# Prospecting rover, ground test machine

## Who needs it and why
- Our field service team tests instruments that look for ice and gas in lunar soil. It needs a wheeled planetary rover prototype for quarry trials.
- We build one a year and repair it ourselves.

## What it must do
- Carry 12 kg of instruments, 6 kg at each end.
- Drive at least 5 m/min on level ground.
- Climb, cross and hold on a 20° slope, and hold with the power off.
- Turn on the spot and drive sideways.
- Keep every wheel loaded with one wheel on a 100 mm stone.
- Clear 150 mm under the body when driving.
- Drill 100 mm into soil with 150 N of push, and heat the hole with a tip at up to 400 °C.
- Run 2 hours at 250 W from a 24 V supply.

## Limits
- Footprint: 1.35 × 1.35 m at any wheel setting, for our trailer.
- Mass: 80 kg with instruments, so that four people can lift it.
- Dry days, sand and dust. Wiring must be reachable from above during a test.
- A damaged wheel unit must be changeable outdoors with hand tools.

## Must fit
- Instrument frames: M4 screws on a 50 mm grid, both ends.
- Laser scanner: 103 mm across, one 1/4-20 thread underneath.
- Stereo camera: two M4 threads, 100 mm apart.
- Emergency stop to IEC 60947-5-1, 22 mm. It cuts all drive power, and the rover stays where it is.

## Cost
- A premium, one-off tool. Function and repair come before price, but catalogue parts are preferred.

## Making it
- We have a general machine shop with welding and assembly benches. Regular suppliers cover castings, sheet metal, mouldings, printed parts, gears, composites, circuit boards and surface treatment.

# The design

## What the ground asks

I size at the 80 kg limit, 785 N.

- **Wheel load:** with four wheels, 785 / 4 = 196 N each.
- **Climbing:** 785 × sin 20° / 4 × 0.145 m = 9.7 N m per wheel.
- **Steering at a standstill:** about 0.8 × 196 × 0.118 / 4 = 4.6 N m.
- **One wheel in the air:** I rate each rocker's stop at 165 N m, which is half the weight of a 75 kg rover on a wheel 450 mm from the pivot. At 80 kg it would be 176 N m.
- **Drilling:** 150 N working, 300 N at the feed's peak.

## Four choices that set the layout

| Question | Option | At these limits | Result |
|---|---|---|---|
| Uneven ground | Rigid frame, four wheels | A 100 mm stone unloads a wheel | Out |
| | Six wheels on bogies | Two more driven units, about 3.6 kg each (estimate) | Out |
| | Two rockers joined by a differential | Each rocker turns 3.2° for that stone | Chosen |
| Drill depth | Long feed alone | 285 mm of stroke, in a stage about 406 mm tall that stands 63 mm above the rim | Out |
| | Legs that kneel, plus a short stage | 163 mm from the legs, 135 mm from the stage | Chosen |
| Holding the legs | Strain wave gear and brake | The body drops if the brake slips | Out |
| | Worm gear | Locks itself, but wastes most of the motor's power | Chosen |
| Wheel motor | In line behind the gear | With 100 to 1 alone, 0.13 × 100 = 13 N m before losses: too little margin over 9.7 in sand | Out |
| | Above the axle, with a belt | A further 5 to 1, and the motor is out of the sand | Chosen |

Driving sideways rules out skid steering, so every wheel steers ±90°. Wheelbase and track are both 900 mm. The steering axis passes through the wheel's middle, and the wheel's furthest corner sweeps 152 mm, so the footprint is 2 × (450 + 152) = 1,204 mm both ways.

## Body, rockers and differential

The body is an open box, 602 × 416 × 358 mm, with its floor 182 mm above ground. Its 8 mm walls are pocketed to a 1.5 mm skin. Each end wall has 35 M4 threads on the 50 mm grid.

Each rocker turns on a 30 mm shaft in two 6006 bearings. Half the weight acts 220 mm outside the outer bearing: 392 × 0.22 = 86 N m, or about 35 MPa in the hollow shaft.

Cranks, rods and a cross bar make the rockers turn equally and oppositely, and hold the body midway between them. The drill's peak push, 385 mm behind the pivots, gives 300 × 0.385 = 116 N m. Two rods on 65 mm cranks carry it, 890 N each.

A 16 mm strut between the walls stops both cranks at 20°. The stop load is 165 / 0.058 = 2.8 kN, 21 mm from the wall: about 140 MPa, and 150 MPa at 176 N m, so it is 7075.

## Legs that kneel

Each leg is a parallelogram of 230 × 82 mm, so the steering column stays upright relative to its rocker. The leg goes 45° up, which brings the floor to 19 mm, and 20° down, which lifts it to about 260 mm.

Level, a leg needs 196 × 0.23 = 45 N m. On a 20° slope, with the mass centre 350 mm up, each lower wheel carries 237 N and its leg needs 54 N m. The drive gives 50 N m continuously and 90 N m at peak, so that lift is short-time work.

The worm has one start and a lead angle of atan(6.28 / 119) = 3°, too shallow to be driven backwards. At 90 N m its thrust is 90 / 0.056 = 1.6 kN, taken by two angular contact bearings. The motor lies inside the rocker, in line with the worm. One worm housing serves all four corners.

## Steering and wheel drive

| Axis | Needed | Drive | Available, rated and peak |
|---|---|---|---|
| Wheel | 9.7 N m | 70 W motor, belt 5 to 1, size 17 strain wave 100 to 1 | 24 and 54 N m |
| Steering | 4.6 N m | 30 W gear motor, size 14 strain wave 100 to 1 | 7.8 and 25 N m |
| Leg | 45 to 54 N m | 42 mm gear motor, worm 56 to 1 | 50 and 90 N m |
| Drill | Soil-dependent | 30 W gear motor, spur pair 2 to 1 | 3 and 5 N m |

The wheel's bearings are 71.5 mm apart and straddle its middle, so its load does not hang over. A spring brake on the gear's input holds 0.32 × 100 = 32 N m. The steering shaft runs in a preloaded pair of 7907 bearings, and a pin stops it at 96°.

The wheel has 36 wire spokes, a mesh band and 18 bolted grousers, which can be replaced singly.

## Drill bay

The auger turns round a fixed heater rod. A covered deck with motor and gears rides on the stage. Stowed, the tip is 185 mm above ground. Kneeling and fed down, it reaches 110 − 60 − 163 = −113 mm. The rear wheels then stand almost in line with the drill: at 60 kg they carry 294 N, so 150 N of push leaves them on the ground. The feed's full 300 N would lift them at that mass, so its drive limits the push to 150 N in work.

## How the pieces are made

One rover a year pays for no tooling.

| Pieces | Material | Process | What it asks of the shape |
|---|---|---|---|
| Walls, worm housings, columns, arm heads | 6061-T6 | Milling, some turning | Rounded pockets, few set-ups |
| Leg beams, cheeks, uprights, cranks, arm plates, grousers | 7075-T6 | Milling | Flat faces to bolt together |
| Rocker, lift, knee and steering shafts, strut, worm wheel centres | 7075-T6 | Turning | Seats on one axis |
| Rocker tube and hub | 6061-T6 | Turned, welded | Bore and flanges cut after welding |
| Hubs, rims, bearing housings | 6061-T6 | Turning | Hole circles drilled afterwards |
| Floor, tray, straps, drill cover | 5052-H32 | Laser, bending | 1.5 or 2 mm sheet, square bends |
| Drive covers, cans, front payload box, cable plates | PA12 | Powder printing | Thin walls with built-in bosses |
| Auger, pinion, input shafts | Stainless 303 | Turning; hobbing for the pinion | Round forms |

Motors, reducers, worm sets, bearings, brakes, rod ends, belts, the feed stage and electronics, except the distribution board, are bought.

## Power, stop and cables

A 24 V, 25 Ah pack lies on the floor. Fourteen servo drives and the computer sit on a tray 75 mm below the open rim. One contact of the stop button opens the motor contactor and the other disables the soft starter. Sleeved cables leave through windows under the rim and hang in loops, which let the legs move.

## Assembly and service

Box and differential come first, then the electronics. The rockers follow, each leg with its worm gear built on the bench; then columns, wheel arms and instruments. A wheel arm comes off with four cover screws, three M6 screws and one plug.

## Check against the brief

| Target | Verdict |
|---|---|
| 12 kg, instrument grid, scanner, camera | Met: 6 kg is 59 N an end, and even 150 mm out it pulls only 44 N on each upper screw of four M4, 100 mm apart. The grid has 35 threads an end, the shelf one 1/4-20 screw and two M4 holes 100 mm apart; the film lining must be pierced for each new grid screw |
| 5 m/min | Met: 42°/s gives 6.4 m/min |
| 20° slope | Torque and holding met (32 N m against 9.7); grip in sand, and the arm plate's gap when crossing, to be tested |
| Turn on the spot, sideways | Met: ±90° |
| 100 mm stone | Met: 3.2° of 20° |
| 150 mm clearance | Met: 180 mm under the floor's screws, drill stowed |
| 100 mm hole, 150 N | Reach and push met: 113 mm, 150 N; drilling torque in soil to be tested |
| 400 °C tip | To be tested in soil with the 20 W heater |
| 2 h at 250 W, 24 V | To be tested: 21 Ah would give 504 Wh against 500, with no reserve for age or cold, so the pack has 25 Ah. Its 600 Wh last the 2 hours until age and cold together take 17%. Its ageing data and a cold discharge test must show whether that is enough; each further Ah adds about 0.17 kg |
| Footprint | Met: 1,204 mm of 1,350 mm |
| 80 kg | Missed so far. Budget 60 kg; adding up the pieces suggests about 69.6 kg, with about 1.7 kg of the 12 kg of instruments among them: scanner, cameras and spectrometer. The other 10.3 kg make it 79.9 kg, with the drill counted as part of the rover, but without cables. The four 11 mm cables to the wheels, about 5.4 m in all, add 0.8 kg at 0.15 kg/m. That makes 80.7 kg, at least 0.7 kg too much; the other cables and any larger pack add to it, and the estimate may be out by more. Whatever the rover weighs above 80 kg must come off the milled pieces, but not off the arm plates; the model has none of this lightening yet. To be weighed fully loaded |
| Sand, access | Access partly missed: wiring on the tray is within reach, but battery, fan and inertial unit leads run under it. The middle of the tray, between the two rows of drives, must lift out by itself with its wiring connected, to bare them from above; the whole tray would catch on the leg cables at the windows. The slack that the middle's cables need has to be worked out. Wheel hubs and steering shafts have lip seals, but dust can enter the open box: to be tested. If it harms the electronics, the box needs a lid, and its two fans need filters; the rim is tapped for a lid, but neither is in the model yet |
| Wheel unit change | Met: seven socket screws and one plug, so hex keys do it |
| Emergency stop | Met for legs, wheels and feed; steering has no brake and relies on its gearing. That this keeps the wheels' angle on a 20° slope isn't shown: to be tested with the power off, and if a wheel turns, the steering motors need brakes. The button's hole is right for 22 mm, but the parts list names no standard, so the one ordered must come with proof of IEC 60947-5-1 |
| Cost | Not costed |

The arm plate is the softest link. I estimate 2.1 mm of movement at the ground per 100 N sideways, and only 2 mm separates the plate from the rim's screw heads. Crossing a 20° slope, a lower wheel takes about 237 × tan 20° = 86 N, or 1.8 mm at the ground. How much of this closes the gap has to be worked out, and side-slope trials must check it; if the two touch, the plate needs deeper ribs.

The model that follows still has the one-piece tray and the unlightened pieces. Both changes and the proof of the pack hold up its release, because each touches something you asked for.

design.py (build123d, millimetres) builds the pieces and their assembly, and ends with product, the parts list, where each made piece names the folder of its shop programs. Part 1 of 5:

FILE: design.py
"""Ground demonstrator: a box between two rockers, on four lifting legs with steered, driven wheels."""

import math
from collections import defaultdict

from build123d import *


# ---- Axes
WHEEL_R = 145
HALF_TRACK = 450
ROCKER_Y, PIVOT_Z = 295, 270
LIFT_X, LIFT_Z = 220, 360
LEG, LINK_RISE = 230, 82  # the sides of a leg's parallelogram
WORM_CENTRES = 75
ROCK, LIFT_RANGE, STEER_LOCK = 20, (-20, 45), 90
LIFT_STOP, STEER_STOP = 45.3, 96  # where metal meets metal if a drive overruns
STEER_OUTER, STEER_INNER = 14, 20
OUTREACH = HALF_TRACK - ROCKER_Y
TUBE_RISE = LIFT_Z - WORM_CENTRES - PIVOT_Z

# ---- Fits and fasteners
SLIP = 0.02  # off a spigot's radius
TIGHT = 0.01  # on a radius: a pressed spigot's or seat's interference, or the play of a journal
JOURNAL = TIGHT / 2  # off the radius of a journal or a spigot that centres a strain wave gear
PRESS = 2 * TIGHT
EDGE, LEAD_IN = 0.4, 0.5  # chamfers on turned edges and on milled seats
PITCH = {2: 0.4, 3: 0.5, 4: 0.7, 5: 0.8, 6: 1, 8: 1.25, 10: 1.5, 20: 1.5}
CLEAR = {3: 3.4, 4: 4.5, 5: 5.5, 6: 6.6, 8: 9, 10: 10.1}
KEY_W, KEY_H, KEY_SEAT, KEY_RISE = 8, 7, 4, 3.3  # DIN 6885 A
MOTOR_KEY, MOTOR_KEY_L, MOTOR_KEY_SEAT, MOTOR_KEY_RISE, MOTOR_KEY_Z = 3, 14, 1.8, 1.4, 13  # DIN 6885 A, on the lift motor's shaft
TAPPING_D, TAPPING_PILOT = 2.9, 2.3

# ---- Box
BOX_X, BOX_Y, BOX_BOTTOM, BOX_TOP = 300, 208, 182, 540
WALL, SKIN, FLOOR_T, POCKET_R = 8, 1.5, 2, 6.5
WALL_FOOT = BOX_BOTTOM + FLOOR_T
INNER_X, INNER_Y = BOX_X - WALL, BOX_Y - WALL
CORNER_SCREWS = (200, 300, 400, 520)
WINDOW_PITCH, WINDOW_W, WINDOW_H, WINDOW_Z, WINDOWS = 62, 48, 22, 521, 8
WINDOW_HOLES, WINDOW_HOLE_D = (-11, 11), 15
SIDE_POCKETS = [(54, 128, 197, 262), (172, 289, 197, 262), (54, 144, 268, 444), (150, 289, 268, 444), (3, 144, 454, 504), (150, 289, 454, 504), (134, 166, 197, 222), (247, 289, 510, 532)]  # inside, mirrored
SIDE_MIDDLE_POCKETS = [(-48, 48, 342, 444), (-48, 48, 197, 222)]
SPARE_HOLES = [(138, 480), (-30, 479), (-138, 478), (-125, 490), (32, 376)]
LID_SCREWS, END_LID_SCREWS = range(-255, 256, 85), range(-158, 159, 79)  # in the rim, for a lid that the rover runs without; the antenna stands in one
FAN_AT, FAN, FAN_T, FAN_HOLES, GUARD_T = (185, 338), 60, 25, 50, 3
TRAY_SCREWS, TRAY_SCREW_Z = (-190, -29, 29, 190), 449
TRAY_X, TRAY_TOP, TRAY_FLANGE = 280, 465, 26
SHEET, BEND_R = 1.5, 1.5
TRAY_END, RIB_HALF = TRAY_X + 2 * BEND_R, INNER_Y - 4 * BEND_R  # the end flanges and two angles under the tray span between the walls
TRAY_RIB_X, TRAY_RIB, TRAY_RIB_SCREWS = 78, (-7, 10), [(0, y) for y in (-188, -85, 0, 85, 188)]
GRID = 50  # payload screws, M4
GRID_COLUMNS, GRID_ROWS = range(-150, 151, GRID), range(225, 426, GRID)
END_POCKET_X, END_SCREW_X, END_RIB, END_POCKET_FOOT = 192, 183, 8, 193
LINING_X, LINING_Z, LINING_T = 178, (203, 478), 0.2
BAY_X = BOX_X + LINING_T
FLOOR_SIDE_SCREWS, FLOOR_END_SCREWS = (-250, -140, -30, 30, 140, 250), (-120, 120)
BATTERY, BATTERY_X = (220, 180, 90), -10
STRAP_AT, STRAP_W, STRAP_FOOT, STRAP_SCREW = (-70, 50), 25, 24, 106
CHOCK_W, CHOCK_LEG, CHOCK_HOLES, CHOCK_X = 60, 18, [(11, -20), (11, 20)], BATTERY[0] / 2 + 0.5
STRUT_D, STRUT_Z, STRUT_PILOT, STRUT_SEAT = 16, 328, 12, 3.5  # it stops both cranks, and with the floor it takes the rockers' moment off the side walls
STRUT_END = [(STRUT_D / 2, INNER_Y), (STRUT_PILOT / 2 - TIGHT, INNER_Y), (STRUT_PILOT / 2 - TIGHT, INNER_Y + STRUT_SEAT - 0.5), (0, INNER_Y + STRUT_SEAT - 0.5)]
STRUT = [(r, -z) for r, z in STRUT_END[::-1]] + STRUT_END
GROMMET_HOLE, GROMMET_BORE, GROMMET_D = 18, 14, 23

# ---- Differential
CRANK_R, CRANK_Z, CRANK_T, CRANK_PCD, CRANK_SCREWS = 65, -34, 10, 44, 8
STOP_R, STOP_PLAY, CRANK_HALF = STRUT_Z - PIVOT_Z, 0.25, 34
BAR_X, BAR_T, BAR_Z = 150, 14, 211
BALL_SPACER = 6
ROD_Y = BOX_Y + CRANK_Z - BALL_SPACER - 6
BEAM_W, BEAM_H, BEAM_Z, BEAM_SCREWS = 36, 20, 227, (-10, 10)
BEAM_WALL = 5  # the cross beam's walls take both rods' pull and the twist of the overhung pivot
SHOULDER_D, SHOULDER_L, SHOULDER_THREAD, SHOULDER_Z = 12, 35, 16, BAR_Z - 0.2  # the shoulder passes through the beam, whose reamed hole takes the rods' moment
PIVOT_WASHER = (10.5, 20, 2)

# ---- Rocker; sections are (radius, height) round the half outline
BOSS_PCD, BOSS_FLANGE, BOSS_OUT, BOSS_IN = 84, 6, 28, -16
BOSS_BEARING_R, BOSS_BEARING_W = 27.5 - TIGHT, 13  # 6006
ROCKER_BOSS = [(BOSS_BEARING_R, BOSS_IN), (30 - SLIP, BOSS_IN), (30 - SLIP, 0), (50, 0), (50, BOSS_FLANGE), (35, BOSS_FLANGE), (35, BOSS_OUT), (BOSS_BEARING_R, BOSS_OUT),
               (BOSS_BEARING_R, BOSS_OUT - BOSS_BEARING_W), (25, BOSS_OUT - BOSS_BEARING_W), (25, BOSS_IN + BOSS_BEARING_W), (BOSS_BEARING_R, BOSS_IN + BOSS_BEARING_W)]
HUB_IN, HUB_SEAT, HUB_OUT, HUB_R = BOX_Y + BOSS_OUT - ROCKER_Y, 21, 32, 27
HUB_COLLAR_R, HUB_COLLAR = HUB_R + 1, (-28, -24)  # it stops on a ledge in the tube's saddle
ROCKER_HUB = [(15, HUB_IN), (20, HUB_IN), (20, HUB_IN + 2), (HUB_R, HUB_IN + 2), (HUB_R, HUB_COLLAR[0]), (HUB_COLLAR_R, HUB_COLLAR[0]), (HUB_COLLAR_R, HUB_COLLAR[1]), (HUB_R, HUB_COLLAR[1]),
              (HUB_R, HUB_OUT), (24, HUB_OUT), (24, HUB_SEAT), (15, HUB_SEAT)]
SHAFT_END, ROCKER_KEY_Z, ROCKER_KEY_L = ROCKER_Y - BOX_Y + HUB_SEAT - 0.5, 70, 63
ROCKER_SHAFT = [(0, 40), (8, 40), (8, -28), (12 - SLIP, -28), (12 - SLIP, CRANK_Z + CRANK_T), (28, CRANK_Z + CRANK_T), (28, -18), (17.5, -18), (17.5, BOSS_IN), (15 - TIGHT, BOSS_IN), (15 - TIGHT, SHAFT_END), (0, SHAFT_END)]
ROCKER_SPACER = [(15.05, BOSS_IN + BOSS_BEARING_W), (17.5, BOSS_IN + BOSS_BEARING_W), (17.5, BOSS_OUT - BOSS_BEARING_W), (15.05, BOSS_OUT - BOSS_BEARING_W)]
PIVOT_CAP_T = 9
PIVOT_CAP = [(4.5, 0), (23, 0), (23, PIVOT_CAP_T), (4.5, PIVOT_CAP_T)]
TUBE_X, TUBE_R, COLLAR_R, COLLAR_X, COLLAR_CONE, TUBE_BORE, TUBE_CORE = 92, 29, 33, 80, 8, 26.5, 29.5
ROCKER_TUBE = [(0, -TUBE_CORE), (TUBE_BORE, -TUBE_CORE), (TUBE_BORE, -TUBE_X), (COLLAR_R, -TUBE_X), (COLLAR_R, -COLLAR_X), (TUBE_R, COLLAR_CONE - COLLAR_X),
               (TUBE_R, COLLAR_X - COLLAR_CONE), (COLLAR_R, COLLAR_X), (COLLAR_R, TUBE_X), (TUBE_BORE, TUBE_X), (TUBE_BORE, TUBE_CORE), (0, TUBE_CORE)]
LEAD_X, FLANGE_PCD, FLANGE_SCREWS = 51, 60, 8
LEAD_D, LEAD_WIRE, LEAD_PITCH, DRAIN_X, DRAIN_D = 16, 3, 6, 36, 3.2  # the hole passes a plug beside the other lead
FLANGE_PIN, FLANGE_PIN_D, FLANGE_PIN_L = (FLANGE_PCD / 2, 0), 2.5, 10  # a dowel clocks each flange
PLUG_D, PLUG_L = 10, 40
LEAD_PLUGS = {1: ((-76, 256, 386), (-51, 266, 356)), -1: ((-116, 256, 392), (-104, 268, 356))}  # front and rear: where they hang, and toward what

# ---- Lift gear
CASE_R, CASE_W, CASE_X, CASE_ROOM, CASE_BOSS = 66, 33, 52, 59.25, 47
CASE_BOSS_R, CASE_BLEND = 32, 4
LUG_R, LUG_W, EYE_W = 12, 19, 7
FIN_ROOT, FIN_GAPS, FIN_CUTTER, FIN_FROM = 30, [(-40, -34.5), (-31.5, -1.5), (1.5, 31.5), (34.5, 40)], 20, 15
COVER_PCD, COVER_T, CAP_PCD, PLUG_X = 125, 3, 51, 44
CASE_LOBES, CASE_LOBE_R, CASE_LOBE_W, CASE_LOBE_ARC = (0, 45, 135, 180), 54, 18, 26
STOP_TOOTH, STOP_FILLET = 6, 4.2  # how far the housing's stop reaches over the leg's bridge
LIFT_BEARING_Z, WORM_BEARING_X = 30, 27
WORM_BORES = [(60, 3), (44, CASE_X + WORM_BEARING_X), (32 - PRESS, CASE_X + WORM_BEARING_X + 9), (27, 2 * CASE_X)]  # diameter and depth
GEAR_COVER = [(19, CASE_BOSS), (19, LIFT_BEARING_Z + 12), (23.5 - TIGHT, LIFT_BEARING_Z + 12), (23.5 - TIGHT, CASE_W), (56, CASE_W), (56, LIFT_BEARING_Z), (CASE_ROOM - SLIP, LIFT_BEARING_Z), (CASE_ROOM - SLIP, CASE_W), (CASE_R, CASE_W), (CASE_R, CASE_W + COVER_T), (CASE_BOSS_R, CASE_W + COVER_T), (CASE_BOSS_R, CASE_BOSS)]
GREASE_R, GREASE_D, GREASE_GROOVE = 19, 2.5, (PLUG_X - 2.5, PLUG_X + 2.5)  # from the plug round the cap's spigot, and through it to the worm
WORM_CAP = [(0, 46), (13.5, 46), (13.5, WORM_BEARING_X + 9), (16 - TIGHT, WORM_BEARING_X + 9), (16 - TIGHT, WORM_BEARING_X), (22 - SLIP, WORM_BEARING_X), (22 - SLIP, GREASE_GROOVE[0]), (17, GREASE_GROOVE[0]), (17, GREASE_GROOVE[1]),
            (22 - SLIP, GREASE_GROOVE[1]), (22 - SLIP, CASE_X - 3), (29.8, CASE_X - 3), (29.8, CASE_X), (0, CASE_X)]
MOTOR_TUBE_L, WEB, LIFT_MOTOR_PCD = LIFT_X - CASE_X - TUBE_X, 6, 32
MOTOR_TUBE = [(12.55, 0), (20.5, 0), (20.5, 3), (23 - SLIP, 3), (23 - SLIP, 0), (COLLAR_R, 0), (COLLAR_R, -WEB), (27, -WEB), (27, WEB - MOTOR_TUBE_L), (COLLAR_R, WEB - MOTOR_TUBE_L), (COLLAR_R, -MOTOR_TUBE_L),
              (TUBE_BORE - SLIP, -MOTOR_TUBE_L), (TUBE_BORE - SLIP, -MOTOR_TUBE_L - 3), (24.5, -MOTOR_TUBE_L - 3), (24.5, -WEB), (12.55, -WEB)]
WORM_MODULE, WORM_TEETH, WORM_FACE, WORM_WHEEL_R, BACKLASH, PRESSURE_ANGLE = 2, 56, 16, 58.7, 0.15, 20
WORM_PITCH_R = WORM_CENTRES - WORM_MODULE * WORM_TEETH / 2
WORM_LEAD, WORM_TIP_R, WORM_ROOT_R, WORM_HALF, WORM_TAIL = math.pi * WORM_MODULE, WORM_PITCH_R + WORM_MODULE, WORM_PITCH_R - 1.25 * WORM_MODULE, 19, -54.5
WORM_SHIM = 0.5  # at the cap's end; it is picked for 0.02 to 0.05 of end play
WORM = [(0, WORM_TAIL), (7.5 - TIGHT, WORM_TAIL), (7.5 - TIGHT, -WORM_BEARING_X), (10, -WORM_BEARING_X), (10, -WORM_HALF), (WORM_TIP_R - 5, -WORM_HALF), (WORM_TIP_R, 5 - WORM_HALF),
        (WORM_TIP_R, WORM_HALF - 5), (WORM_TIP_R - 5, WORM_HALF), (10, WORM_HALF), (10, WORM_BEARING_X - WORM_SHIM), (7.5 - TIGHT, WORM_BEARING_X - WORM_SHIM), (7.5 - TIGHT, WORM_BEARING_X + 9), (0, WORM_BEARING_X + 9)]
WORM_SOCKET, WORM_HOLLOW, LIFT_SHAFT_R, LIFT_SHAFT_HALF = 20, 11.5, 12.5, 70.5
WHEEL_BORE_R, WHEEL_FLANGE_R, WHEEL_FLANGE, WHEEL_PCD, WHEEL_SCREWS = 49.5, 40.5, (2, 5), 90, 8  # the bronze rim, which is screwed to its centre
WHEEL_HUB_R, WHEEL_HUB, WHEEL_WEB, WHEEL_HOLES = 19.5, 36, (WHEEL_FLANGE[0] - 5, WHEEL_FLANGE[0]), (62, 6, 16)  # lightening: circle, count, diameter
WHEEL_CENTRE = [(LIFT_SHAFT_R, -WHEEL_HUB / 2), (WHEEL_HUB_R, -WHEEL_HUB / 2), (WHEEL_HUB_R, WHEEL_WEB[0]), (WHEEL_BORE_R - TIGHT, WHEEL_WEB[0]), (WHEEL_BORE_R - TIGHT, WHEEL_WEB[1]), (WHEEL_HUB_R, WHEEL_WEB[1]),
                (WHEEL_HUB_R, WHEEL_HUB / 2), (LIFT_SHAFT_R, WHEEL_HUB / 2)]
LIFT_KEYS = [(-59, 20), (0, WHEEL_HUB), (59, 20)]
LIFT_SHAFT = [(0, -LIFT_SHAFT_HALF), (LIFT_SHAFT_R - TIGHT, -LIFT_SHAFT_HALF), (LIFT_SHAFT_R - TIGHT, LIFT_SHAFT_HALF), (0, LIFT_SHAFT_HALF)]

# ---- Leg
LEG_H, LEG_T, LEG_FROM, LEG_TO = 28, 14, 68, 200  # half height, half thickness, ends of the beam
CHEEK_HUB, CHEEK_ARM, CHEEK_OUT, BRIDGE_X, CAP_T, CHEEK_ROUND = 49, 63, 75, 80, 4, 5
ROOT_BOLT_X, KNEE_BOLT_X, BOLT_Y, ROOT_BOSS, KNEE_BOSS = 90, 174, 19, 44, 40
ROOT_DOWEL_X, DOWEL_D, DOWEL_L = 74, 6, 40
KNEE_DOWELS = [(191, -BOLT_Y), (191, BOLT_Y)]  # both pass through the beam into both cheeks, and line up the knee's bearings
LEG_DOWELS = [(ROOT_DOWEL_X, 0), *KNEE_DOWELS]
CHEEK_SCREWS = [(41, -17), (41, 17)]  # they only close two spare threads
CHEEK_BEVEL, CHEEK_BEVEL_X = 9.8, 50  # the lower edge clears the steered wheel of a raised leg
CHEEK_HOLES, BRIDGE_HOLES = (41, 9.5, 19), (-20, -10.5, 10.5, 20)  # lightening: circle, diameter, depth
BEAM_SCREW_X, BEAM_HOLES = 132, (-14, 14)
BEAM_HOLLOW_X, BEAM_HOLLOW_D = 184, 24  # lightening, under the knee cheeks
WHEEL_SPACER = [(12.55, WHEEL_HUB / 2), (15.5, WHEEL_HUB / 2), (15.5, LIFT_BEARING_Z), (12.55, LIFT_BEARING_Z)]
THRUST_RING = [(12.55, LIFT_BEARING_Z + 12), (15.5, LIFT_BEARING_Z + 12), (15.5, CHEEK_HUB), (12.55, CHEEK_HUB)]
ROOT_CAP = [(4.5, CHEEK_OUT - CAP_T), (24.5, CHEEK_OUT - CAP_T), (24.5, CHEEK_OUT + 1), (4.5, CHEEK_OUT + 1)]
KNEE_FROM, KNEE_PLATE, KNEE_BEARING_Z, KNEE_OUT, RING_PCD = 160, 24, 28, 35, 46
KNEE_BOSS_D, KNEE_BLEND = 16, 3
KNEE_RING = [(16.5, KNEE_OUT), (27, KNEE_OUT), (27, KNEE_OUT + 3), (16.5, KNEE_OUT + 3)]
POST_R, POST_W, FORK_FROM, FORK_SLOT = 13, 13.5, 36, 44
PAD_Y, PAD_W = 46, 20
SPIGOT_D, SPIGOT_L, SPIGOT_RELIEF, SPIGOT_TAP, SPIGOT_DRILL = 20, 12, 3, 14, 16.3  # M20 x 1.5, drawn up to 60 N m with thread-locker
PAD_Z, KNEE_BORE, KNEE_STEP = OUTREACH - PAD_Y, 14, 32
SHAFT_FLATS, STAY_FLATS, FLATS_Z = 24, 21, (PAD_Z - 19, PAD_Z - 7)  # for the spanner
SPIGOT = [(8.85, PAD_Z), (8.85, PAD_Z + SPIGOT_RELIEF), (SPIGOT_D / 2, PAD_Z + SPIGOT_RELIEF), (SPIGOT_D / 2, PAD_Z + SPIGOT_L), (0, PAD_Z + SPIGOT_L)]
KNEE_SHAFT = [(0, 0.5 - KNEE_OUT), (12.5 - TIGHT, 0.5 - KNEE_OUT), (12.5 - TIGHT, KNEE_OUT), (14, KNEE_OUT), (14, PAD_Z - KNEE_STEP), (14.5, PAD_Z - KNEE_STEP), (14.5, PAD_Z), *SPIGOT]
KNEE_STAY = [(0, LUG_W), (12, LUG_W), (12, PAD_Z - 3), (14, PAD_Z - 3), (14, PAD_Z), *SPIGOT]
BUNDLE_Y, BUNDLE_Z, BUNDLE_R = 48.5, 10.5, 12  # the cables that are tied beside the tie rod
TIE_AF, TIE_HEX, TIE_NECK, TIE_HALF = 17, 32, 46, 88  # half lengths
TIE_ROD = [(0, -TIE_HALF), (5, -TIE_HALF), (5, -TIE_NECK), (7, -TIE_NECK), (7, -TIE_HEX), (10, -TIE_HEX), (10, TIE_HEX), (7, TIE_HEX), (7, TIE_NECK), (5, TIE_NECK), (5, TIE_HALF), (0, TIE_HALF)]

# ---- Steering; heights above the ground
COLUMN_R, COLUMN_FOOT_R, COLUMN_Z, COLUMN_COLLAR, COLUMN_TOP, COLUMN_PCD = 38, 42, 338, 352, 464, 66.5
COLUMN_BLEND = 3
STEER_BEARINGS, STEER_SENSOR_Z, STEER_GEAR_Z, STEER_MOTOR_Z = (345, 375), 395.5, 418.5, 438
COLUMN_BORE = [(28.5, COLUMN_TOP), (28.5, STEER_BEARINGS[1] + 10), (27.5 - TIGHT, STEER_BEARINGS[1] + 10), (27.5 - TIGHT, STEER_BEARINGS[1]), (25, STEER_BEARINGS[1]), (25, STEER_BEARINGS[0] + 10), (27.5 - TIGHT, STEER_BEARINGS[0] + 10), (27.5 - TIGHT, COLUMN_Z)]
COLUMN_LOBES, COLUMN_LOBE_R, COLUMN_LOBE_W, COLUMN_LOBE_ARC = (30, 150, 210, 330), 27, 17, 14
COLUMN_HOLES = [(32.75, angle) for angle in range(-60, 241, 20)]  # lightening, from below
STOP_PIN_R, STOP_PIN_D, STOP_PIN_L, STOP_SLOT_W = 33, 6, 16, 13  # the pin stands in the column's foot and runs in a slot of the arm head
HEAD_Z, HEAD_TOP, HEAD_SEAT, HEAD_PCD, TONGUE_W = 316, 336, 332, 28, 28
NUT_D, NUT_PITCH, NUT_Z, NUT_T, NUT_PINS = 35, 1.5, STEER_BEARINGS[1] + 10, 6, (42, 4)  # it clamps both inner rings and the spacer against the shaft's shoulder
ENCODER_BORE, ENCODER_Z, STEER_SHAFT_TOP, STEER_THREAD, STEER_HOLLOW = 28, 392, 400, 9, (19, 382)
STEER_SHAFT = [(STEER_HOLLOW[0] / 2, HEAD_SEAT), (20 - SLIP, HEAD_SEAT), (20 - SLIP, STEER_BEARINGS[0]), (NUT_D / 2 - JOURNAL, STEER_BEARINGS[0]), (NUT_D / 2 - JOURNAL, ENCODER_Z), (ENCODER_BORE / 2 - SLIP, ENCODER_Z),
               (ENCODER_BORE / 2 - SLIP, STEER_SHAFT_TOP - 1), (11.5, STEER_SHAFT_TOP - 1), (11.5, STEER_SHAFT_TOP), (5.5 - JOURNAL, STEER_SHAFT_TOP), (5.5 - JOURNAL, STEER_SHAFT_TOP + 2.5), (0, STEER_SHAFT_TOP + 2.5),
               (0, STEER_HOLLOW[1] + 3.5), (STEER_HOLLOW[0] / 2, STEER_HOLLOW[1])]
PRELOAD_NUT = [(NUT_D / 2, NUT_Z), (20.5, NUT_Z), (20.5, NUT_Z + 0.5), (24, NUT_Z + 0.5), (24, NUT_Z + NUT_T), (NUT_D / 2, NUT_Z + NUT_T)]
STEER_SPACER = [(17.55, STEER_BEARINGS[0] + 10), (19.5, STEER_BEARINGS[0] + 10), (19.5, STEER_BEARINGS[1]), (17.55, STEER_BEARINGS[1])]  # lapped to the column's shoulders, so that the matched pair has its 500 N of preload
MOUNT_FOOT, MOUNT_TOP, STEER_MOTOR_PCD = 406, COLUMN_TOP + 4, 26
GEAR_MOUNT = [(19, MOUNT_FOOT), (27, MOUNT_FOOT), (27, COLUMN_TOP - 8), (28.5 - JOURNAL, COLUMN_TOP - 8), (28.5 - JOURNAL, COLUMN_TOP), (COLUMN_R, COLUMN_TOP), (COLUMN_R, MOUNT_TOP), (25, MOUNT_TOP), (25, STEER_GEAR_Z), (19, STEER_GEAR_Z)]
MOTOR_ADAPTER = [(18, STEER_GEAR_Z + 6), (25 - JOURNAL, STEER_GEAR_Z + 6), (25 - JOURNAL, STEER_MOTOR_Z), (8 + JOURNAL, STEER_MOTOR_Z), (8 + JOURNAL, STEER_MOTOR_Z - 4), (18, STEER_MOTOR_Z - 4)]
CAN_R, CAN_WALL, CAN_TOP, CAN_FOOT, CAN_BULGE, CAN_FLAT = 40.5, 2.2, 522, 378, 49, 18

# ---- Wheel drive; heights along the axle, outward from the wheel's middle
ARM_Y, ARM_T, ARM_W, ARM_SCREWS, AXLE_PCD = 64, 10, 34, (-18, 0, 18), 38
ARM_GROOVE, ARM_LIP = 3, 4  # the head's tongue lies in a groove across the plate, which takes the traction's moment
ARM_RIB_W, ARM_RIB_H, ARM_RIB_FROM = 2.5, 8, 7  # a rib along each edge, under the cover, holds the plate clear of the rim under side load
ARM_FACE, ARM_HEIGHT = ARM_Y + ARM_T, HEAD_TOP - WHEEL_R + ARM_LIP
ARM_SCREW_Y = (HEAD_Z + HEAD_TOP) / 2 - WHEEL_R
SHROUD_IN, SHROUD_OUT, SHROUD_WALL, SHROUD_KNEE, SHROUD_CABLE = 68, 121, 2.2, 161, 104
SHROUD_SCREWS, SHROUD_FOOT, BELT_GAP = [(side * x, y) for side in (-1, 1) for x, y in ((30.5, 0), (26.5, 90))], 14, 1.5  # the upper pair stands between the ribs
SHROUD_PLUG_D, SHROUD_PLUG_Y = 13, ARM_HEIGHT - 3
BELT_PITCH, BELT_W, BELT_TEETH, SMALL_PULLEY, LARGE_PULLEY, BELT_CENTRES, BELT_Z, BELT_BACK = 2, 6, 170, 16, 80, 120.27, 80, 0.55  # GT2
SADDLE_H, SADDLE_WEB, SADDLE_SCREW, DRIVE_MOTOR_PCD = 17, 3, 25.5, 22
SPLINE_Z, CAP_SEAT, WHEEL_BEARINGS, INPUT_BEARINGS = -26.1, -54, (-26, 47), (-17, 61)  # one wheel bearing stands over the gear, the other at the arm
O_RING_D, O_RING_GROOVE = 1.5, (23.85, 57, 59.1)
STUB_AXLE = [(30, SPLINE_Z - 3), (39.5, SPLINE_Z - 3), (39.5, WHEEL_BEARINGS[0]), (37.5 - JOURNAL, WHEEL_BEARINGS[0]), (37.5 - JOURNAL, -15), (14, -15), (14, 45), (25 - JOURNAL, 45),
             (25 - JOURNAL, O_RING_GROOVE[1]), O_RING_GROOVE[:2], O_RING_GROOVE[::2], (25 - JOURNAL, O_RING_GROOVE[2]),
             (25 - JOURNAL, ARM_Y + 2), (8, ARM_Y + 2), (8, INPUT_BEARINGS[0]), (7, INPUT_BEARINGS[0]), (7, -19), (22, -19), (22, SPLINE_Z), (30, SPLINE_Z)]
BRAKE_D, BRAKE_L, BRAKE_PCD, BRAKE_POST_H, BRAKE_PLATE_T = 39, 14, 33, 17, 2
BRAKE_POST_R, BRAKE_POST_ANGLES, BRAKE_Z = 30.5, (90, 225, 315), ARM_FACE + BRAKE_POST_H + BRAKE_PLATE_T
INPUT_FROM, INPUT_TO = -32.3, BRAKE_Z + 8
INPUT_FLATS = [(-27, -21), (84, INPUT_TO)]
INPUT_SHAFT = [(0, INPUT_FROM), (4 - TIGHT, INPUT_FROM), (4 - TIGHT, INPUT_BEARINGS[0] + 5), (5, INPUT_BEARINGS[0] + 5), (5, INPUT_BEARINGS[1]), (4 - TIGHT, INPUT_BEARINGS[1]), (4 - TIGHT, INPUT_TO), (0, INPUT_TO)]
COLLAR_SHIM = 0.3  # 0.2 to 0.8 as the bearings' widths fall
SEAL_COLLAR = [(25.03, WHEEL_BEARINGS[1] + 7), (27.5, WHEEL_BEARINGS[1] + 7), (27.5, 62.4), (38, 62.4), (38, ARM_Y - COLLAR_SHIM), (25.03, ARM_Y - COLLAR_SHIM)]
DRUM_R, FLANGE_R, FLANGE_Z, FLANGE_T, DRUM_PCD = 53, 62, 40, 3, 103
DRUM_END = -FLANGE_Z - FLANGE_T
DRUM_BORE = 49
HUB_DRUM = [(DRUM_BORE, DRUM_END), (FLANGE_R, DRUM_END), (FLANGE_R, -FLANGE_Z), (DRUM_R + 2, -FLANGE_Z), (DRUM_R + 2, -31), (DRUM_R, -31), (DRUM_R, FLANGE_Z), (FLANGE_R, FLANGE_Z), (FLANGE_R, -DRUM_END), (51, -DRUM_END), (51, 49), (45, 49), (45, 55), (39, 55), (39, 62),
            (34, 62), (34, WHEEL_BEARINGS[1] + 7), (32.5 - TIGHT, WHEEL_BEARINGS[1] + 7), (32.5 - TIGHT, WHEEL_BEARINGS[1]), (30.5, WHEEL_BEARINGS[1]), (30.5, 45), (45.5, 45), (45.5, FLANGE_Z), (DRUM_R - 2, FLANGE_Z),
            (DRUM_R - 2, WHEEL_BEARINGS[0] + 13), (45.5, WHEEL_BEARINGS[0] + 13), (45.5, WHEEL_BEARINGS[0] + 10), (47.5 - TIGHT, WHEEL_BEARINGS[0] + 10), (47.5 - TIGHT, WHEEL_BEARINGS[0]), (DRUM_BORE, WHEEL_BEARINGS[0])]
CAP_FLOOR, CLAMP_T = 6, 6
HUB_CAP = [(0, CAP_SEAT - CAP_FLOOR), (27, CAP_SEAT - CAP_FLOOR), (44, DRUM_END - 3), (55.5, DRUM_END - 3), (55.5, DRUM_END), (DRUM_BORE - SLIP, DRUM_END), (DRUM_BORE - SLIP, DRUM_END + 3), (44, DRUM_END + 3), (44, DRUM_END), (26, CAP_SEAT), (0, CAP_SEAT)]
CLAMP_RING = [(0, -2), (5 - SLIP, -2), (5 - SLIP, 0), (5 + TIGHT, 0.4), (5 + TIGHT, 3), (14, 3), (14, 3 + CLAMP_T), (0, 3 + CLAMP_T)]  # pressed into the flexspline, it centres this on the cap and takes the cap's screws

# ---- Wheel
GROUSERS, GROUSER_HOLES, GROUSER_HOLE_D, GROUSER_HOLE_R, GROUSER_PITCH, GROUSER_T = 18, 7, 10, 135.5, 14, 4
RIM_R, RIM_IN, RIM_LIP, RIM_Z, RIM_T, LIP_Z = 140, 123, 125, 59, 2.5, 41
RIM_RING = [(RIM_IN, LIP_Z), (RIM_LIP, LIP_Z), (RIM_LIP, RIM_Z - RIM_T), (RIM_R, RIM_Z - RIM_T), (RIM_R, RIM_Z), (RIM_IN, RIM_Z)]
RIM_HOLE_R, RIM_HOLES = (RIM_R + RIM_IN) / 2, 4 * GROUSERS
GROUSER_HALF, GROUSER_TIP, GROUSER_FOOT, GROUSER_BOSS, GROUSER_BOSS_L = RIM_Z - RIM_T, 40, 126.5, 7, 8.5
TENON_R, TENON_RELIEF, NOTCH_PLAY = 137.6, 3.5, 0.06
MESH_HALF, MESH_COLUMNS, MESH_ROWS, MESH_WIRE, MESH_T = 47, 4, 13, 1.4, 0.6
STRIP_T, STRIP_GAP, RIVET_D, RIVET_HOLE = 0.8, 1, 2, 2.1
STRIP_R, RIVET_Z, RIVET_TURN = RIM_LIP + MESH_T, (LIP_Z + MESH_HALF) / 2, 5
SPOKE_R, SPOKE_D, SPOKE_HOLE, NIPPLE_D, NIPPLE_HOLE, NIPPLE_SEAT = 58, 1.8, 2.4, 4, 4.3, 5.5
SPOKE_Z, NIPPLE_Z, SPOKE_STEP = FLANGE_Z + FLANGE_T / 2, 50.4, 360 / GROUSERS

# ---- Front bay
NOSE_Y, NOSE_X, NOSE_Z, NOSE_CHIN, NOSE_WALL = (-115, 50), 462, (312, 470), (425, 395), 3
NOSE_SCREWS = [(y, z) for y in (-100, 0) for z in (325, 425)]
SHELF_Y, SHELF_X, SHELF_DROP = (-126, 54), (302, 484), 86
SHELF_SCREWS = [(x, y) for x in (310, 455) for y in (-108, 43)]
SHELF_SLOTS, SCANNER_AT = (-90, -52, -14, 24), (378, -6)
CAMERA_Y, CAMERA_Z, CAMERA_T, CAMERA_SCREWS, LENSES = (-126, 36), 419, 22, (-90, 10), (-60, 10)
LAMP_AT, LAMP_TILT, LAMP_STUD, LAMP_PAD = (432, -118, 252), 15, (385, -90), 8
HOOD_AT, HOOD_TILT, HOOD_L, HOOD_W, HOOD_H, HOOD_WALL = (503, 19, 205), 24, 108, 118, 118, 2.5
BRACKET_SCREWS, HOOD_SCREWS, IMAGER_X, IMAGER_SCREWS = [(-50, 225), (100, 225)], (-35, 35), -55, (-20, 20)

# ---- Rear bay
DRILL_AT, DRILL_Z, DRILL_TIP = (-385, -78), 287, 110
STOW, FEED = 75, 60  # up, until the tip is above the floor, and down
HEATER_D, HEATER_TIP, NECK_Z, NECK_BORE, HEATER_BUSH_L = 10, DRILL_TIP + 15, 276, 14, 16  # the auger's rim leads, and shields the heater
HEATER_FLANGE_D, HEATER_FLANGE_T, HEATER_PCD = 26, 2, 18
VENT_D, VENT_MOUTH, VENT_Z, AUGER_COLLAR_R, AUGER_COLLAR_Z = 4.2, 8, 270, 22, 262
DRILL_X, DRILL_Y, DRILL_PLATE, DRILL_TOP = (-430, -338), (-158, 73), 6, 390
AUGER_R, RIB_R, RIB_W, RIB_LEAD, RIB_TOP = 21, 23.5, 2, 14, 238
AUGER = [(19, DRILL_TIP), (19.5, DRILL_TIP), (AUGER_R, DRILL_TIP + 6), (AUGER_R, DRILL_TIP + 14), (RIB_R, DRILL_TIP + 14), (RIB_R, RIB_TOP), (AUGER_R, RIB_TOP),
         (AUGER_R, AUGER_COLLAR_Z), (AUGER_COLLAR_R, AUGER_COLLAR_Z), (AUGER_COLLAR_R, 282), (14.3, 282), (14.3, 285), (12.5 - TIGHT, 285), (12.5 - TIGHT, 327.5), (12 - TIGHT, 328), (NECK_BORE / 2, 328), (NECK_BORE / 2, NECK_Z), (19, NECK_Z)]
DRILL_BEARINGS, DRILL_PCD = (285, 303), 58
DRILL_HOUSING = [(18.5 - TIGHT, DRILL_Z - 4), (34, DRILL_Z - 4), (34, DRILL_Z), (24 - SLIP, DRILL_Z), (24 - SLIP, 310), (18.5 - TIGHT, 310), (18.5 - TIGHT, DRILL_BEARINGS[1]), (16.5, DRILL_BEARINGS[1]), (16.5, DRILL_BEARINGS[0] + 7), (18.5 - TIGHT, DRILL_BEARINGS[0] + 7)]
DRILL_SPACER = [(12.55, DRILL_BEARINGS[0] + 7), (14.3, DRILL_BEARINGS[0] + 7), (14.3, DRILL_BEARINGS[1]), (12.55, DRILL_BEARINGS[1])]
DRILL_MODULE, DRILL_TEETH, PINION_TEETH, GEAR_Z, GEAR_FACE, DECK_Z, DECK_T = 1.5, 40, 20, 318, 10, 331, 6
DRILL_CENTRES = DRILL_MODULE * (DRILL_TEETH + PINION_TEETH) / 2
DRILL_GEAR = [(12.5, 310), (14.3, 310), (14.3, 310.5), (19, 310.5), (19, GEAR_Z), (DRILL_MODULE * (DRILL_TEETH + 2) / 2, GEAR_Z), (DRILL_MODULE * (DRILL_TEETH + 2) / 2, GEAR_Z + GEAR_FACE), (12.5, GEAR_Z + GEAR_FACE)]
DRILL_PINION = [(4, 310), (11, 310), (11, GEAR_Z), (DRILL_MODULE * (PINION_TEETH + 2) / 2, GEAR_Z), (DRILL_MODULE * (PINION_TEETH + 2) / 2, GEAR_Z + GEAR_FACE), (4, GEAR_Z + GEAR_FACE)]
GEAR_SCREW_Z, DECK_POSTS = 314.2, [(0, -46), (-28, 62), (28, 62)]
POST_D, POST_PILOT, POST_SEAT, POST_HALF = 12, 8, 3, (DECK_Z - DRILL_Z - DRILL_PLATE) / 2  # their spigots stand in reamed seats of plate and deck
POST_END = [(POST_D / 2, POST_HALF), (POST_PILOT / 2 - TIGHT, POST_HALF), (POST_PILOT / 2 - TIGHT, POST_HALF + POST_SEAT - 0.5), (0, POST_HALF + POST_SEAT - 0.5)]
DECK_SPACER = [(r, -z) for r, z in POST_END[::-1]] + POST_END
STAGE_Y, STAGE_SCREWS, CARRIAGE_X = -100, [(y, z) for y in (-150, -50) for z in (225, 375)], -332
CARRIAGE_SCREWS, BACK_SCREWS, BACK_Z = [(y, z) for y in (-120, -80) for z in (315, 350)], (-135, -100, -65), 360
BACK_HALF, COVER_SCREWS, COVER_PORT = 45, (-415, -355), (-360, 45)
STAGE_TOP, STAGE_MOTOR_Y = 378 + STOW, STAGE_Y + 47
PLATE_POCKETS = [((-424, -344), (-5, 61)), ((-424, -344), (-146, -131))]
PROBE_AT, PROBE_TILT, PROBE, PROBE_SCREWS = (-306, 60, 222), 42, (132, 58, 30), (65, 95)
PROBE_ROOM, PROBE_LID_SCREWS = ((4, 123), (14, 55), (0, 24)), [(3.5, 7), (110, 7), (3.5, 54.5), (127.5, 54.5)]
PROBE_LAMPS, PROBE_EYE, PROBE_LAMP_D = [(20.5 + 7 * k, z) for k in range(5) for z in (5.5, 18.5)], (31, 12), 4.8
PROBE_PLUGS, PROBE_PLUG_D = [(26, 12), (43, 12)], 9
PROBE_HOLES = [(x, 7.5) for x in (20, 32, 54, 74)]  # spare fixing holes along its lower edge
MODULE_X, MODULE_H, MODULE_SCREWS, LENS_TUBE_D = (22, 105), 22, [(32, 34.5), (95, 34.5)], 6  # it stands on the lid, and leaves a bay for the leads at each end
CRADLE_SCREWS, CRADLE_Y, CRADLE_FOOT, CRADLE_BACK = [(100, 225), (0, 225)], (88, 146), 212, 4
STOP_AT, STOP_TOP, STOP_SCREWS, STOP_SCREW_Z, STOP_EAR = (-327, -104), 558, (-139, -69), 518, 6
BAY_HOLE_Y, BAY_HOLE_Z = -STOP_AT[1], STOP_SCREW_Z - 20
ANTENNA_Y, ISOLATOR_X, ISOLATOR_EARS = END_LID_SCREWS[3], -140, (-20, 20)

# ---- Electronics on the tray
DRIVE_SIZE, DRIVE_COLUMNS, DRIVE_Y = (60, 45, 22), range(-225, 226, 75), 120
UNITS = {"Computer": ((-205, 0), (110, 110, 48)), "Contactor": ((45, 45), (50, 40, 45)), "Soft starter": ((45, -45), (50, 40, 20)), "Converter 12 V": ((120, 45), (60, 45, 22)),
         "Converter 5 V": ((120, -45), (60, 45, 22)), "Radio": ((215, 45), (90, 60, 28)), "Network switch": ((215, -45), (90, 60, 28)), "Heater controller": ((-205, 76), (60, 30, 22))}
UNIT_SCREW_INSET = 8
INERTIAL_UNIT = (45, 40, 20)  # it is screwed to the solid pad of the right wall
CHARGE_AT, CHARGE_D, CHARGE_THREAD, CHARGE_BACK, CHARGE_PORT = (-255, 172), 16, 11.5, 14.5, (-25, 55)  # the socket on the tray, and its port on the pack
BOARD_AT, BOARD, BOARD_T, BOARD_HOLES, STANDOFF, POLE = (-65, 0), (100, 140), 1.6, (90, 130), 10, 2.54
TRAY_PORTS = [(-132, 0), (-185, -168), (185, 168)]
TRAY_SLOTS, TRAY_SLOT = [(x, y) for x in (-130, 0, 130) for y in (-168, 168)] + [(205, -168), (-205, 168)], (64, 30)
TRAY_WINDOWS = [((-40, 0), (40, 90)), (UNITS["Computer"][0], (70, 90)), (UNITS["Radio"][0], (54, 44)), (UNITS["Network switch"][0], (54, 44))]
BOARD_OUTLETS = ("front left", "rear left", "front right", "rear right", "12 V", "5 V", "lamp", "fans")
BOARD_TERMINALS = {"battery": (-43, -22), "contactor": (-43, 0), "coil": (-43, 34), "stop": (-43, 48), "second stop": (-43, -40), "enable": (-43, -53)} | {name: (43, 52.5 - 15 * k) for k, name in enumerate(BOARD_OUTLETS)}

# ---- Bought units, in usual catalogue sizes
BEARINGS = {"688": (8, 16, 5), "6005": (25, 47, 12), "6006": (30, 55, 13), "6805": (25, 37, 7), "6810": (50, 65, 7), "6815": (75, 95, 10), "7002": (15, 32, 9), "7907": (35, 55, 10)}
CONTACT_ANGLES = {"7002": 30, "7907": 25}  # the worm's pair stands face to face, the steering's back to back
WAVE = {14: dict(od=50, width=6, pcd=44, screws=6, cup=35.56, depth=18.5, boss=23, output_pcd=17, output_screw=4, pilot=11, hub=14.6, hub_top=10, bore=6),
        17: dict(od=60, width=6.5, pcd=54, screws=12, cup=43.18, depth=21.4, boss=27.2, output_pcd=19, output_screw=5, pilot=10, hub=18.8, hub_top=11.1, bore=8)}
WAVE_RATIO, WAVE_BOSS_T = 100, 3
ROD_ENDS = {10: dict(width=14, eye=10.5, head=26, ball=19, length=43, thread=20, neck=15, af=17), 8: dict(width=12, eye=9, head=22, ball=15.8, length=36, thread=16, neck=12.5, af=14)}
GEAR_MOTORS = {"lift": dict(d=42, length=131, boss=25, pcd=LIFT_MOTOR_PCD, screw=4, shaft=8, reach=22, tail=(28, 32)), "steering": dict(d=32, length=72, boss=16, pcd=STEER_MOTOR_PCD, screw=3, shaft=6, reach=18),
               "drill": dict(d=42, length=50, boss=22, pcd=LIFT_MOTOR_PCD, screw=4, shaft=8, reach=27)}
SCREW_HEADS = {"Cap screw": {3: 5.5, 4: 7, 5: 8.5, 6: 10, 8: 13, 10: 16}, "Button screw": {3: 5.7, 4: 7.6, 6: 10.5, 10: 17.5}}
SOCKET = {3: 2, 4: 2.5, 5: 3, 6: 4, 8: 5, 10: 6}
NUTS = {"Lock nut M4": (4, 7, 3.2, 5), "Lock nut M6": (6, 10, 5.2, 7), "Lock nut M10": (10, 16, 8.4, 11.4), "Charge socket nut": (CHARGE_D, 19, 3, 3), "Thin nut M8": (8, 13, 4, 4), "Thin nut M10": (10, 16, 5, 5)}


# ---- Features
UP, DOWN = (Align.CENTER, Align.CENTER, Align.MIN), (Align.CENTER, Align.CENTER, Align.MAX)
CUT = Mode.SUBTRACT
WAYS = {"+X": (1, 0, 0), "-X": (-1, 0, 0), "+Y": (0, 1, 0), "-Y": (0, -1, 0), "+Z": (0, 0, 1), "-Z": (0, 0, -1)}
CENTRE = [(0, 0)]


def polar(r, degrees):
    return r * math.cos(math.radians(degrees)), r * math.sin(math.radians(degrees))


def circle(pcd, count, start=0, about=(0, 0)):
    return [(about[0] + x, about[1] + y) for x, y in (polar(pcd / 2, start + k * 360 / count) for k in range(count))]


def square(width, height, about=(0, 0)):
    return [(about[0] + i * width / 2, about[1] + j * height / 2) for i in (-1, 1) for j in (-1, 1)]


def spots(way, at, points=CENTRE):
    """Places on the face that looks along way; points are the two other coordinates, in the order x, y, z."""
    k = "XYZ".index(way[1])
    return [Location(Plane((*p[:k], at, *p[k:]), x_dir=(0, 1, 0) if k == 0 else (1, 0, 0), z_dir=WAYS[way])) for p in points]


def broken(section, edge=EDGE):
    """A half section, anticlockwise, with a chamfer on each square outside corner."""
    points = [Vector(p) for p in section]
    if sum(a.cross(b).Z for a, b in zip(points, points[1:] + points[:1])) < 0:
        points.reverse()
    out = []
    for a, b, c in zip(points[-1:] + points[:-1], points, points[1:] + points[:1]):
        u, v = (b - a).normalized(), (c - b).normalized()
        sharp = b.X > 0 and u.cross(v).Z > 0.99 and min((b - a).length, (c - b).length) >= 3 * edge > 0
        out += [b - u * edge, b + v * edge] if sharp else [b]
    return [(p.X, p.Y) for p in out]

def turned(section, edge=EDGE, mode=Mode.ADD):
    with BuildSketch(Plane.XZ) as half:
        Polygon(*broken(section, edge), align=None)
    revolve(half.sketch.faces(), Axis.Z, mode=mode)


def block(x, y, z, mode=Mode.ADD):
    with Locations((min(x), min(y), min(z))):
        Box(abs(x[1] - x[0]), abs(y[1] - y[0]), abs(z[1] - z[0]), align=Align.MIN, mode=mode)


def slab(x, y, z, radius, mode=Mode.ADD):
    with BuildSketch(Plane.XY.offset(min(z))) as outline:
        with Locations((sum(x) / 2, sum(y) / 2)):
            RectangleRounded(abs(x[1] - x[0]), abs(y[1] - y[0]), radius)
    extrude(outline.sketch, abs(z[1] - z[0]), mode=mode)


def prism(plane, points, amount, mode=Mode.ADD):
    with BuildSketch(plane) as outline:
        Polygon(*points, align=None)
    extrude(outline.sketch, amount, dir=plane.z_dir, mode=mode)


def boss(places, d, height):
    with Locations(*places):
        Cylinder(d / 2, height, align=UP)


def blend(places, d, radius):
    """Round the foot of a boss."""
    with BuildPart() as foot:
        with BuildSketch(Plane.XZ):
            Rectangle(d / 2 + radius, radius, align=Align.MIN)
            with Locations((d / 2 + radius, radius)):
                Circle(radius, mode=CUT)
        revolve(axis=Axis.Z)
    with Locations(*places):
        add(foot.part)


def drill(places, d, depth):
    with Locations(*places):
        Cylinder(d / 2, depth, align=DOWN, mode=CUT)


def sink(places, section):
    with BuildPart() as tool:
        turned(section, 0)
    with Locations(*places):
        add(tool.part, mode=CUT)


def tap(places, size, depth):
    """A blind thread, with the tap drill's run-out below it."""
    core, floor = (size - PITCH[size]) / 2, -depth - 2 * PITCH[size]
    sink(places, [(0, 0), (size / 2, 0), (size / 2, -depth), (core, -depth), (core, floor), (0, floor - core * math.tan(math.radians(20)))])


def lead_in(places, d):
    sink(places, [(0, 0), (d / 2 + LEAD_IN, 0), (d / 2 - LEAD_IN, -2 * LEAD_IN), (0, -2 * LEAD_IN)])


def seat(places, d, depth):
    """A bore that takes a bearing, a shaft or a spigot."""
    drill(places, d, depth)
    lead_in(places, d)


def countersink(places, size, depth):
    """For an ISO 10642 head."""
    r, head = CLEAR[size] / 2, 1.12 * size
    sink(places, [(0, 0), (head, 0), (r, r - head), (r, -depth), (0, -depth)])


def arc_slot(radius, width, middle, arc, z):
    with BuildSketch(Plane.XY.offset(min(z))) as outline:
        SlotArc(Edge.make_three_point_arc(*[polar(radius, middle + a) for a in (-arc / 2, 0, arc / 2)]), width)
    extrude(outline.sketch.faces(), abs(z[1] - z[0]), dir=(0, 0, 1), mode=CUT)


def key_seat(radius, z, length):
    with BuildSketch(Plane.YZ.offset(radius - KEY_SEAT)) as outline:
        with Locations((0, z)):
            SlotOverall(length, KEY_W, rotation=90)
    extrude(outline.sketch, KEY_H, mode=CUT)


def keyway(radius, z):
    block((0, radius + KEY_RISE), (-KEY_W / 2, KEY_W / 2), z, CUT)


def corners(sketch, near):
    return [min(sketch.vertices(), key=lambda v: math.hypot(v.X - x, v.Y - y)) for x, y in near]


def involute(angle):
    return math.tan(angle) - angle


def gear_outline(module, teeth):
    """Involute teeth, one of them on +x."""
    pitch, angle = module * teeth / 2, math.radians(PRESSURE_ANGLE)
    base, root, tip = pitch * math.cos(angle), pitch - 1.25 * module, pitch + module
    half = lambda r: math.degrees(math.pi / 2 / teeth - BACKLASH / 2 / pitch + involute(angle) - involute(math.acos(min(base / r, 1))))
    radii = [root, *(max(base, root + 0.2) + (tip - max(base, root + 0.2)) * k / 4 for k in range(5))]
    return [polar(r, n * 360 / teeth + side * half(r)) for n in range(teeth) for side in (-1, 1) for r in radii[::-side]]


def worm_gap(r):
    """Half the width of the worm's groove at that radius, without backlash."""
    return WORM_LEAD / 4 + (r - WORM_PITCH_R) * math.tan(math.radians(PRESSURE_ANGLE))


def throated_outline(z):
    """The worm wheel's teeth at that height: the worm's own section there is their rack, so they wrap it and touch it along a line."""
    pitch, reach, rise = WORM_CENTRES - WORM_PITCH_R, math.hypot(WORM_PITCH_R, z), WORM_LEAD / (2 * math.pi)
    root, tip = (WORM_CENTRES - math.sqrt(r * r - z * z) for r in (WORM_TIP_R + WORM_MODULE / 4, WORM_PITCH_R - WORM_MODULE))
    radii = [root + (min(tip, WORM_WHEEL_R) - root) * k / 3 for k in range(4)]

    def flank(r, side):
        angle = math.atan(math.tan(math.radians(PRESSURE_ANGLE)) * WORM_PITCH_R / reach - side * rise * z / reach**2)
        on_pitch = (rise * math.atan2(z, WORM_PITCH_R) + side * worm_gap(reach)) / pitch
        return math.degrees(on_pitch + side * (involute(angle) - involute(math.acos(pitch * math.cos(angle) / r))))

    return [polar(r, n * 360 / WORM_TEETH + flank(r, side)) for n in range(WORM_TEETH) for side in (-1, 1) for r in radii[::-side]]


def helical_groove(section, lead, radius, first, turns):
    """A right-hand groove of that section, whose first turn starts on +x at height first."""
    with BuildPart() as groove:
        with BuildLine() as path:
            Helix(lead, lead, radius)
        with BuildSketch(Plane.XZ):
            Polygon(*section, align=None)
        sweep(path=path.line, is_frenet=True)
    for k in range(turns):
        with Locations((0, 0, first + k * lead)):
            add(groove.part, mode=CUT)


def lathe_piece(section):
    with BuildPart() as piece:
        turned(section)
    return piece.part


# ---- Box; a wall lies on its outer face, and its y is the height above the ground
def window_places():
    return [(k - (WINDOWS - 1) / 2) * WINDOW_PITCH for k in range(WINDOWS)]


def wall_screws():
    """Countersunk screws through a side wall, by size."""
    return {4: [(s * (BOX_X - WALL / 2), z) for s in (-1, 1) for z in CORNER_SCREWS] + [(x, TRAY_SCREW_Z) for x in TRAY_SCREWS],
            5: [(s * BAR_X + x, BEAM_Z + BEAM_H / 2) for s in (-1, 1) for x in BEAM_SCREWS],  # one wall serves both sides; the rear pair holds the inertial unit on the right
            6: [(0, STRUT_Z)]}


def make_side_wall():
    with BuildPart() as wall:
        block((-BOX_X - 1, BOX_X + 1), (WALL_FOOT, BOX_TOP), (0, WALL))
        for x0, x1, y0, y1 in SIDE_POCKETS + [(-b, -a, c, d) for a, b, c, d in SIDE_POCKETS] + SIDE_MIDDLE_POCKETS:
            slab((x0, x1), (y0, y1), (SKIN, WALL), POCKET_R, CUT)
        for x in window_places():
            slab((x - WINDOW_W / 2, x + WINDOW_W / 2), (WINDOW_Z - WINDOW_H / 2, WINDOW_Z + WINDOW_H / 2), (0, WALL), 3.5, CUT)
        seat(spots("-Z", 0, [(0, PIVOT_Z)]), 60, WALL)
        drill(spots("-Z", 0, circle(BOSS_PCD, 6, 0, (0, PIVOT_Z))), 5, WALL)
        drill(spots("-Z", 0, [FAN_AT]), FAN - 3, WALL)
        drill(spots("-Z", 0, square(FAN_HOLES, FAN_HOLES, FAN_AT) + SPARE_HOLES), CLEAR[4], WALL)
        for size, points in wall_screws().items():
            countersink(spots("-Z", 0, points), size, WALL)
        seat(spots("+Z", WALL, [(0, STRUT_Z)]), STRUT_PILOT, STRUT_SEAT)
        tap(spots("-Y", WALL_FOOT, [(x, WALL / 2) for x in FLOOR_SIDE_SCREWS]), 4, 9.5)
        tap(spots("+Y", BOX_TOP, [(ISOLATOR_X + x, WALL / 2) for x in ISOLATOR_EARS]), 3, 6)
        tap(spots("+Y", BOX_TOP, [(x, WALL / 2) for x in LID_SCREWS]), 4, 5)
    return wall.part


def make_end_wall():
    with BuildPart() as wall:
        block((-INNER_Y, INNER_Y), (WALL_FOOT, BOX_TOP), (0, WALL))
        ribs = [END_POCKET_FOOT, *GRID_ROWS, STOP_SCREW_Z]
        for low, high in zip(ribs, ribs[1:]):
            reach = END_SCREW_X if any(low < z < high for z in CORNER_SCREWS) else END_POCKET_X
            for side in (-1, 1):
                slab((side * END_RIB / 2, side * reach), (low + END_RIB / 2, high - END_RIB / 2), (SKIN, WALL), POCKET_R, CUT)
        for left, right in zip(END_LID_SCREWS, END_LID_SCREWS[1:]):
            slab((left + END_RIB / 2, right - END_RIB / 2), (STOP_SCREW_Z + END_RIB / 2, BOX_TOP - 4.5), (SKIN, WALL), POCKET_R, CUT)
        drill(spots("-Z", 0, [(x, y) for x in GRID_COLUMNS for y in GRID_ROWS] + [(x, STOP_SCREW_Z) for x in STOP_SCREWS]), 4, WALL)
        drill(spots("-Z", 0, [(-BAY_HOLE_Y, BAY_HOLE_Z), (BAY_HOLE_Y, BAY_HOLE_Z)]), GROMMET_HOLE, WALL)  # cable ways to the bay
        for way, side in (("+X", 1), ("-X", -1)):
            tap(spots(way, side * INNER_Y, [(y, WALL / 2) for y in CORNER_SCREWS]), 4, 13.5)
        tap(spots("-Y", WALL_FOOT, [(x, WALL / 2) for x in FLOOR_END_SCREWS]), 4, 9.5)
        tap(spots("+Y", BOX_TOP, [(x, WALL / 2) for x in END_LID_SCREWS]), 4, 9.5)
    return wall.part


def floor_screws():
    return [(x, s * (BOX_Y - WALL / 2)) for x in FLOOR_SIDE_SCREWS for s in (-1, 1)] + [(s * (BOX_X - WALL / 2), y) for y in FLOOR_END_SCREWS for s in (-1, 1)]
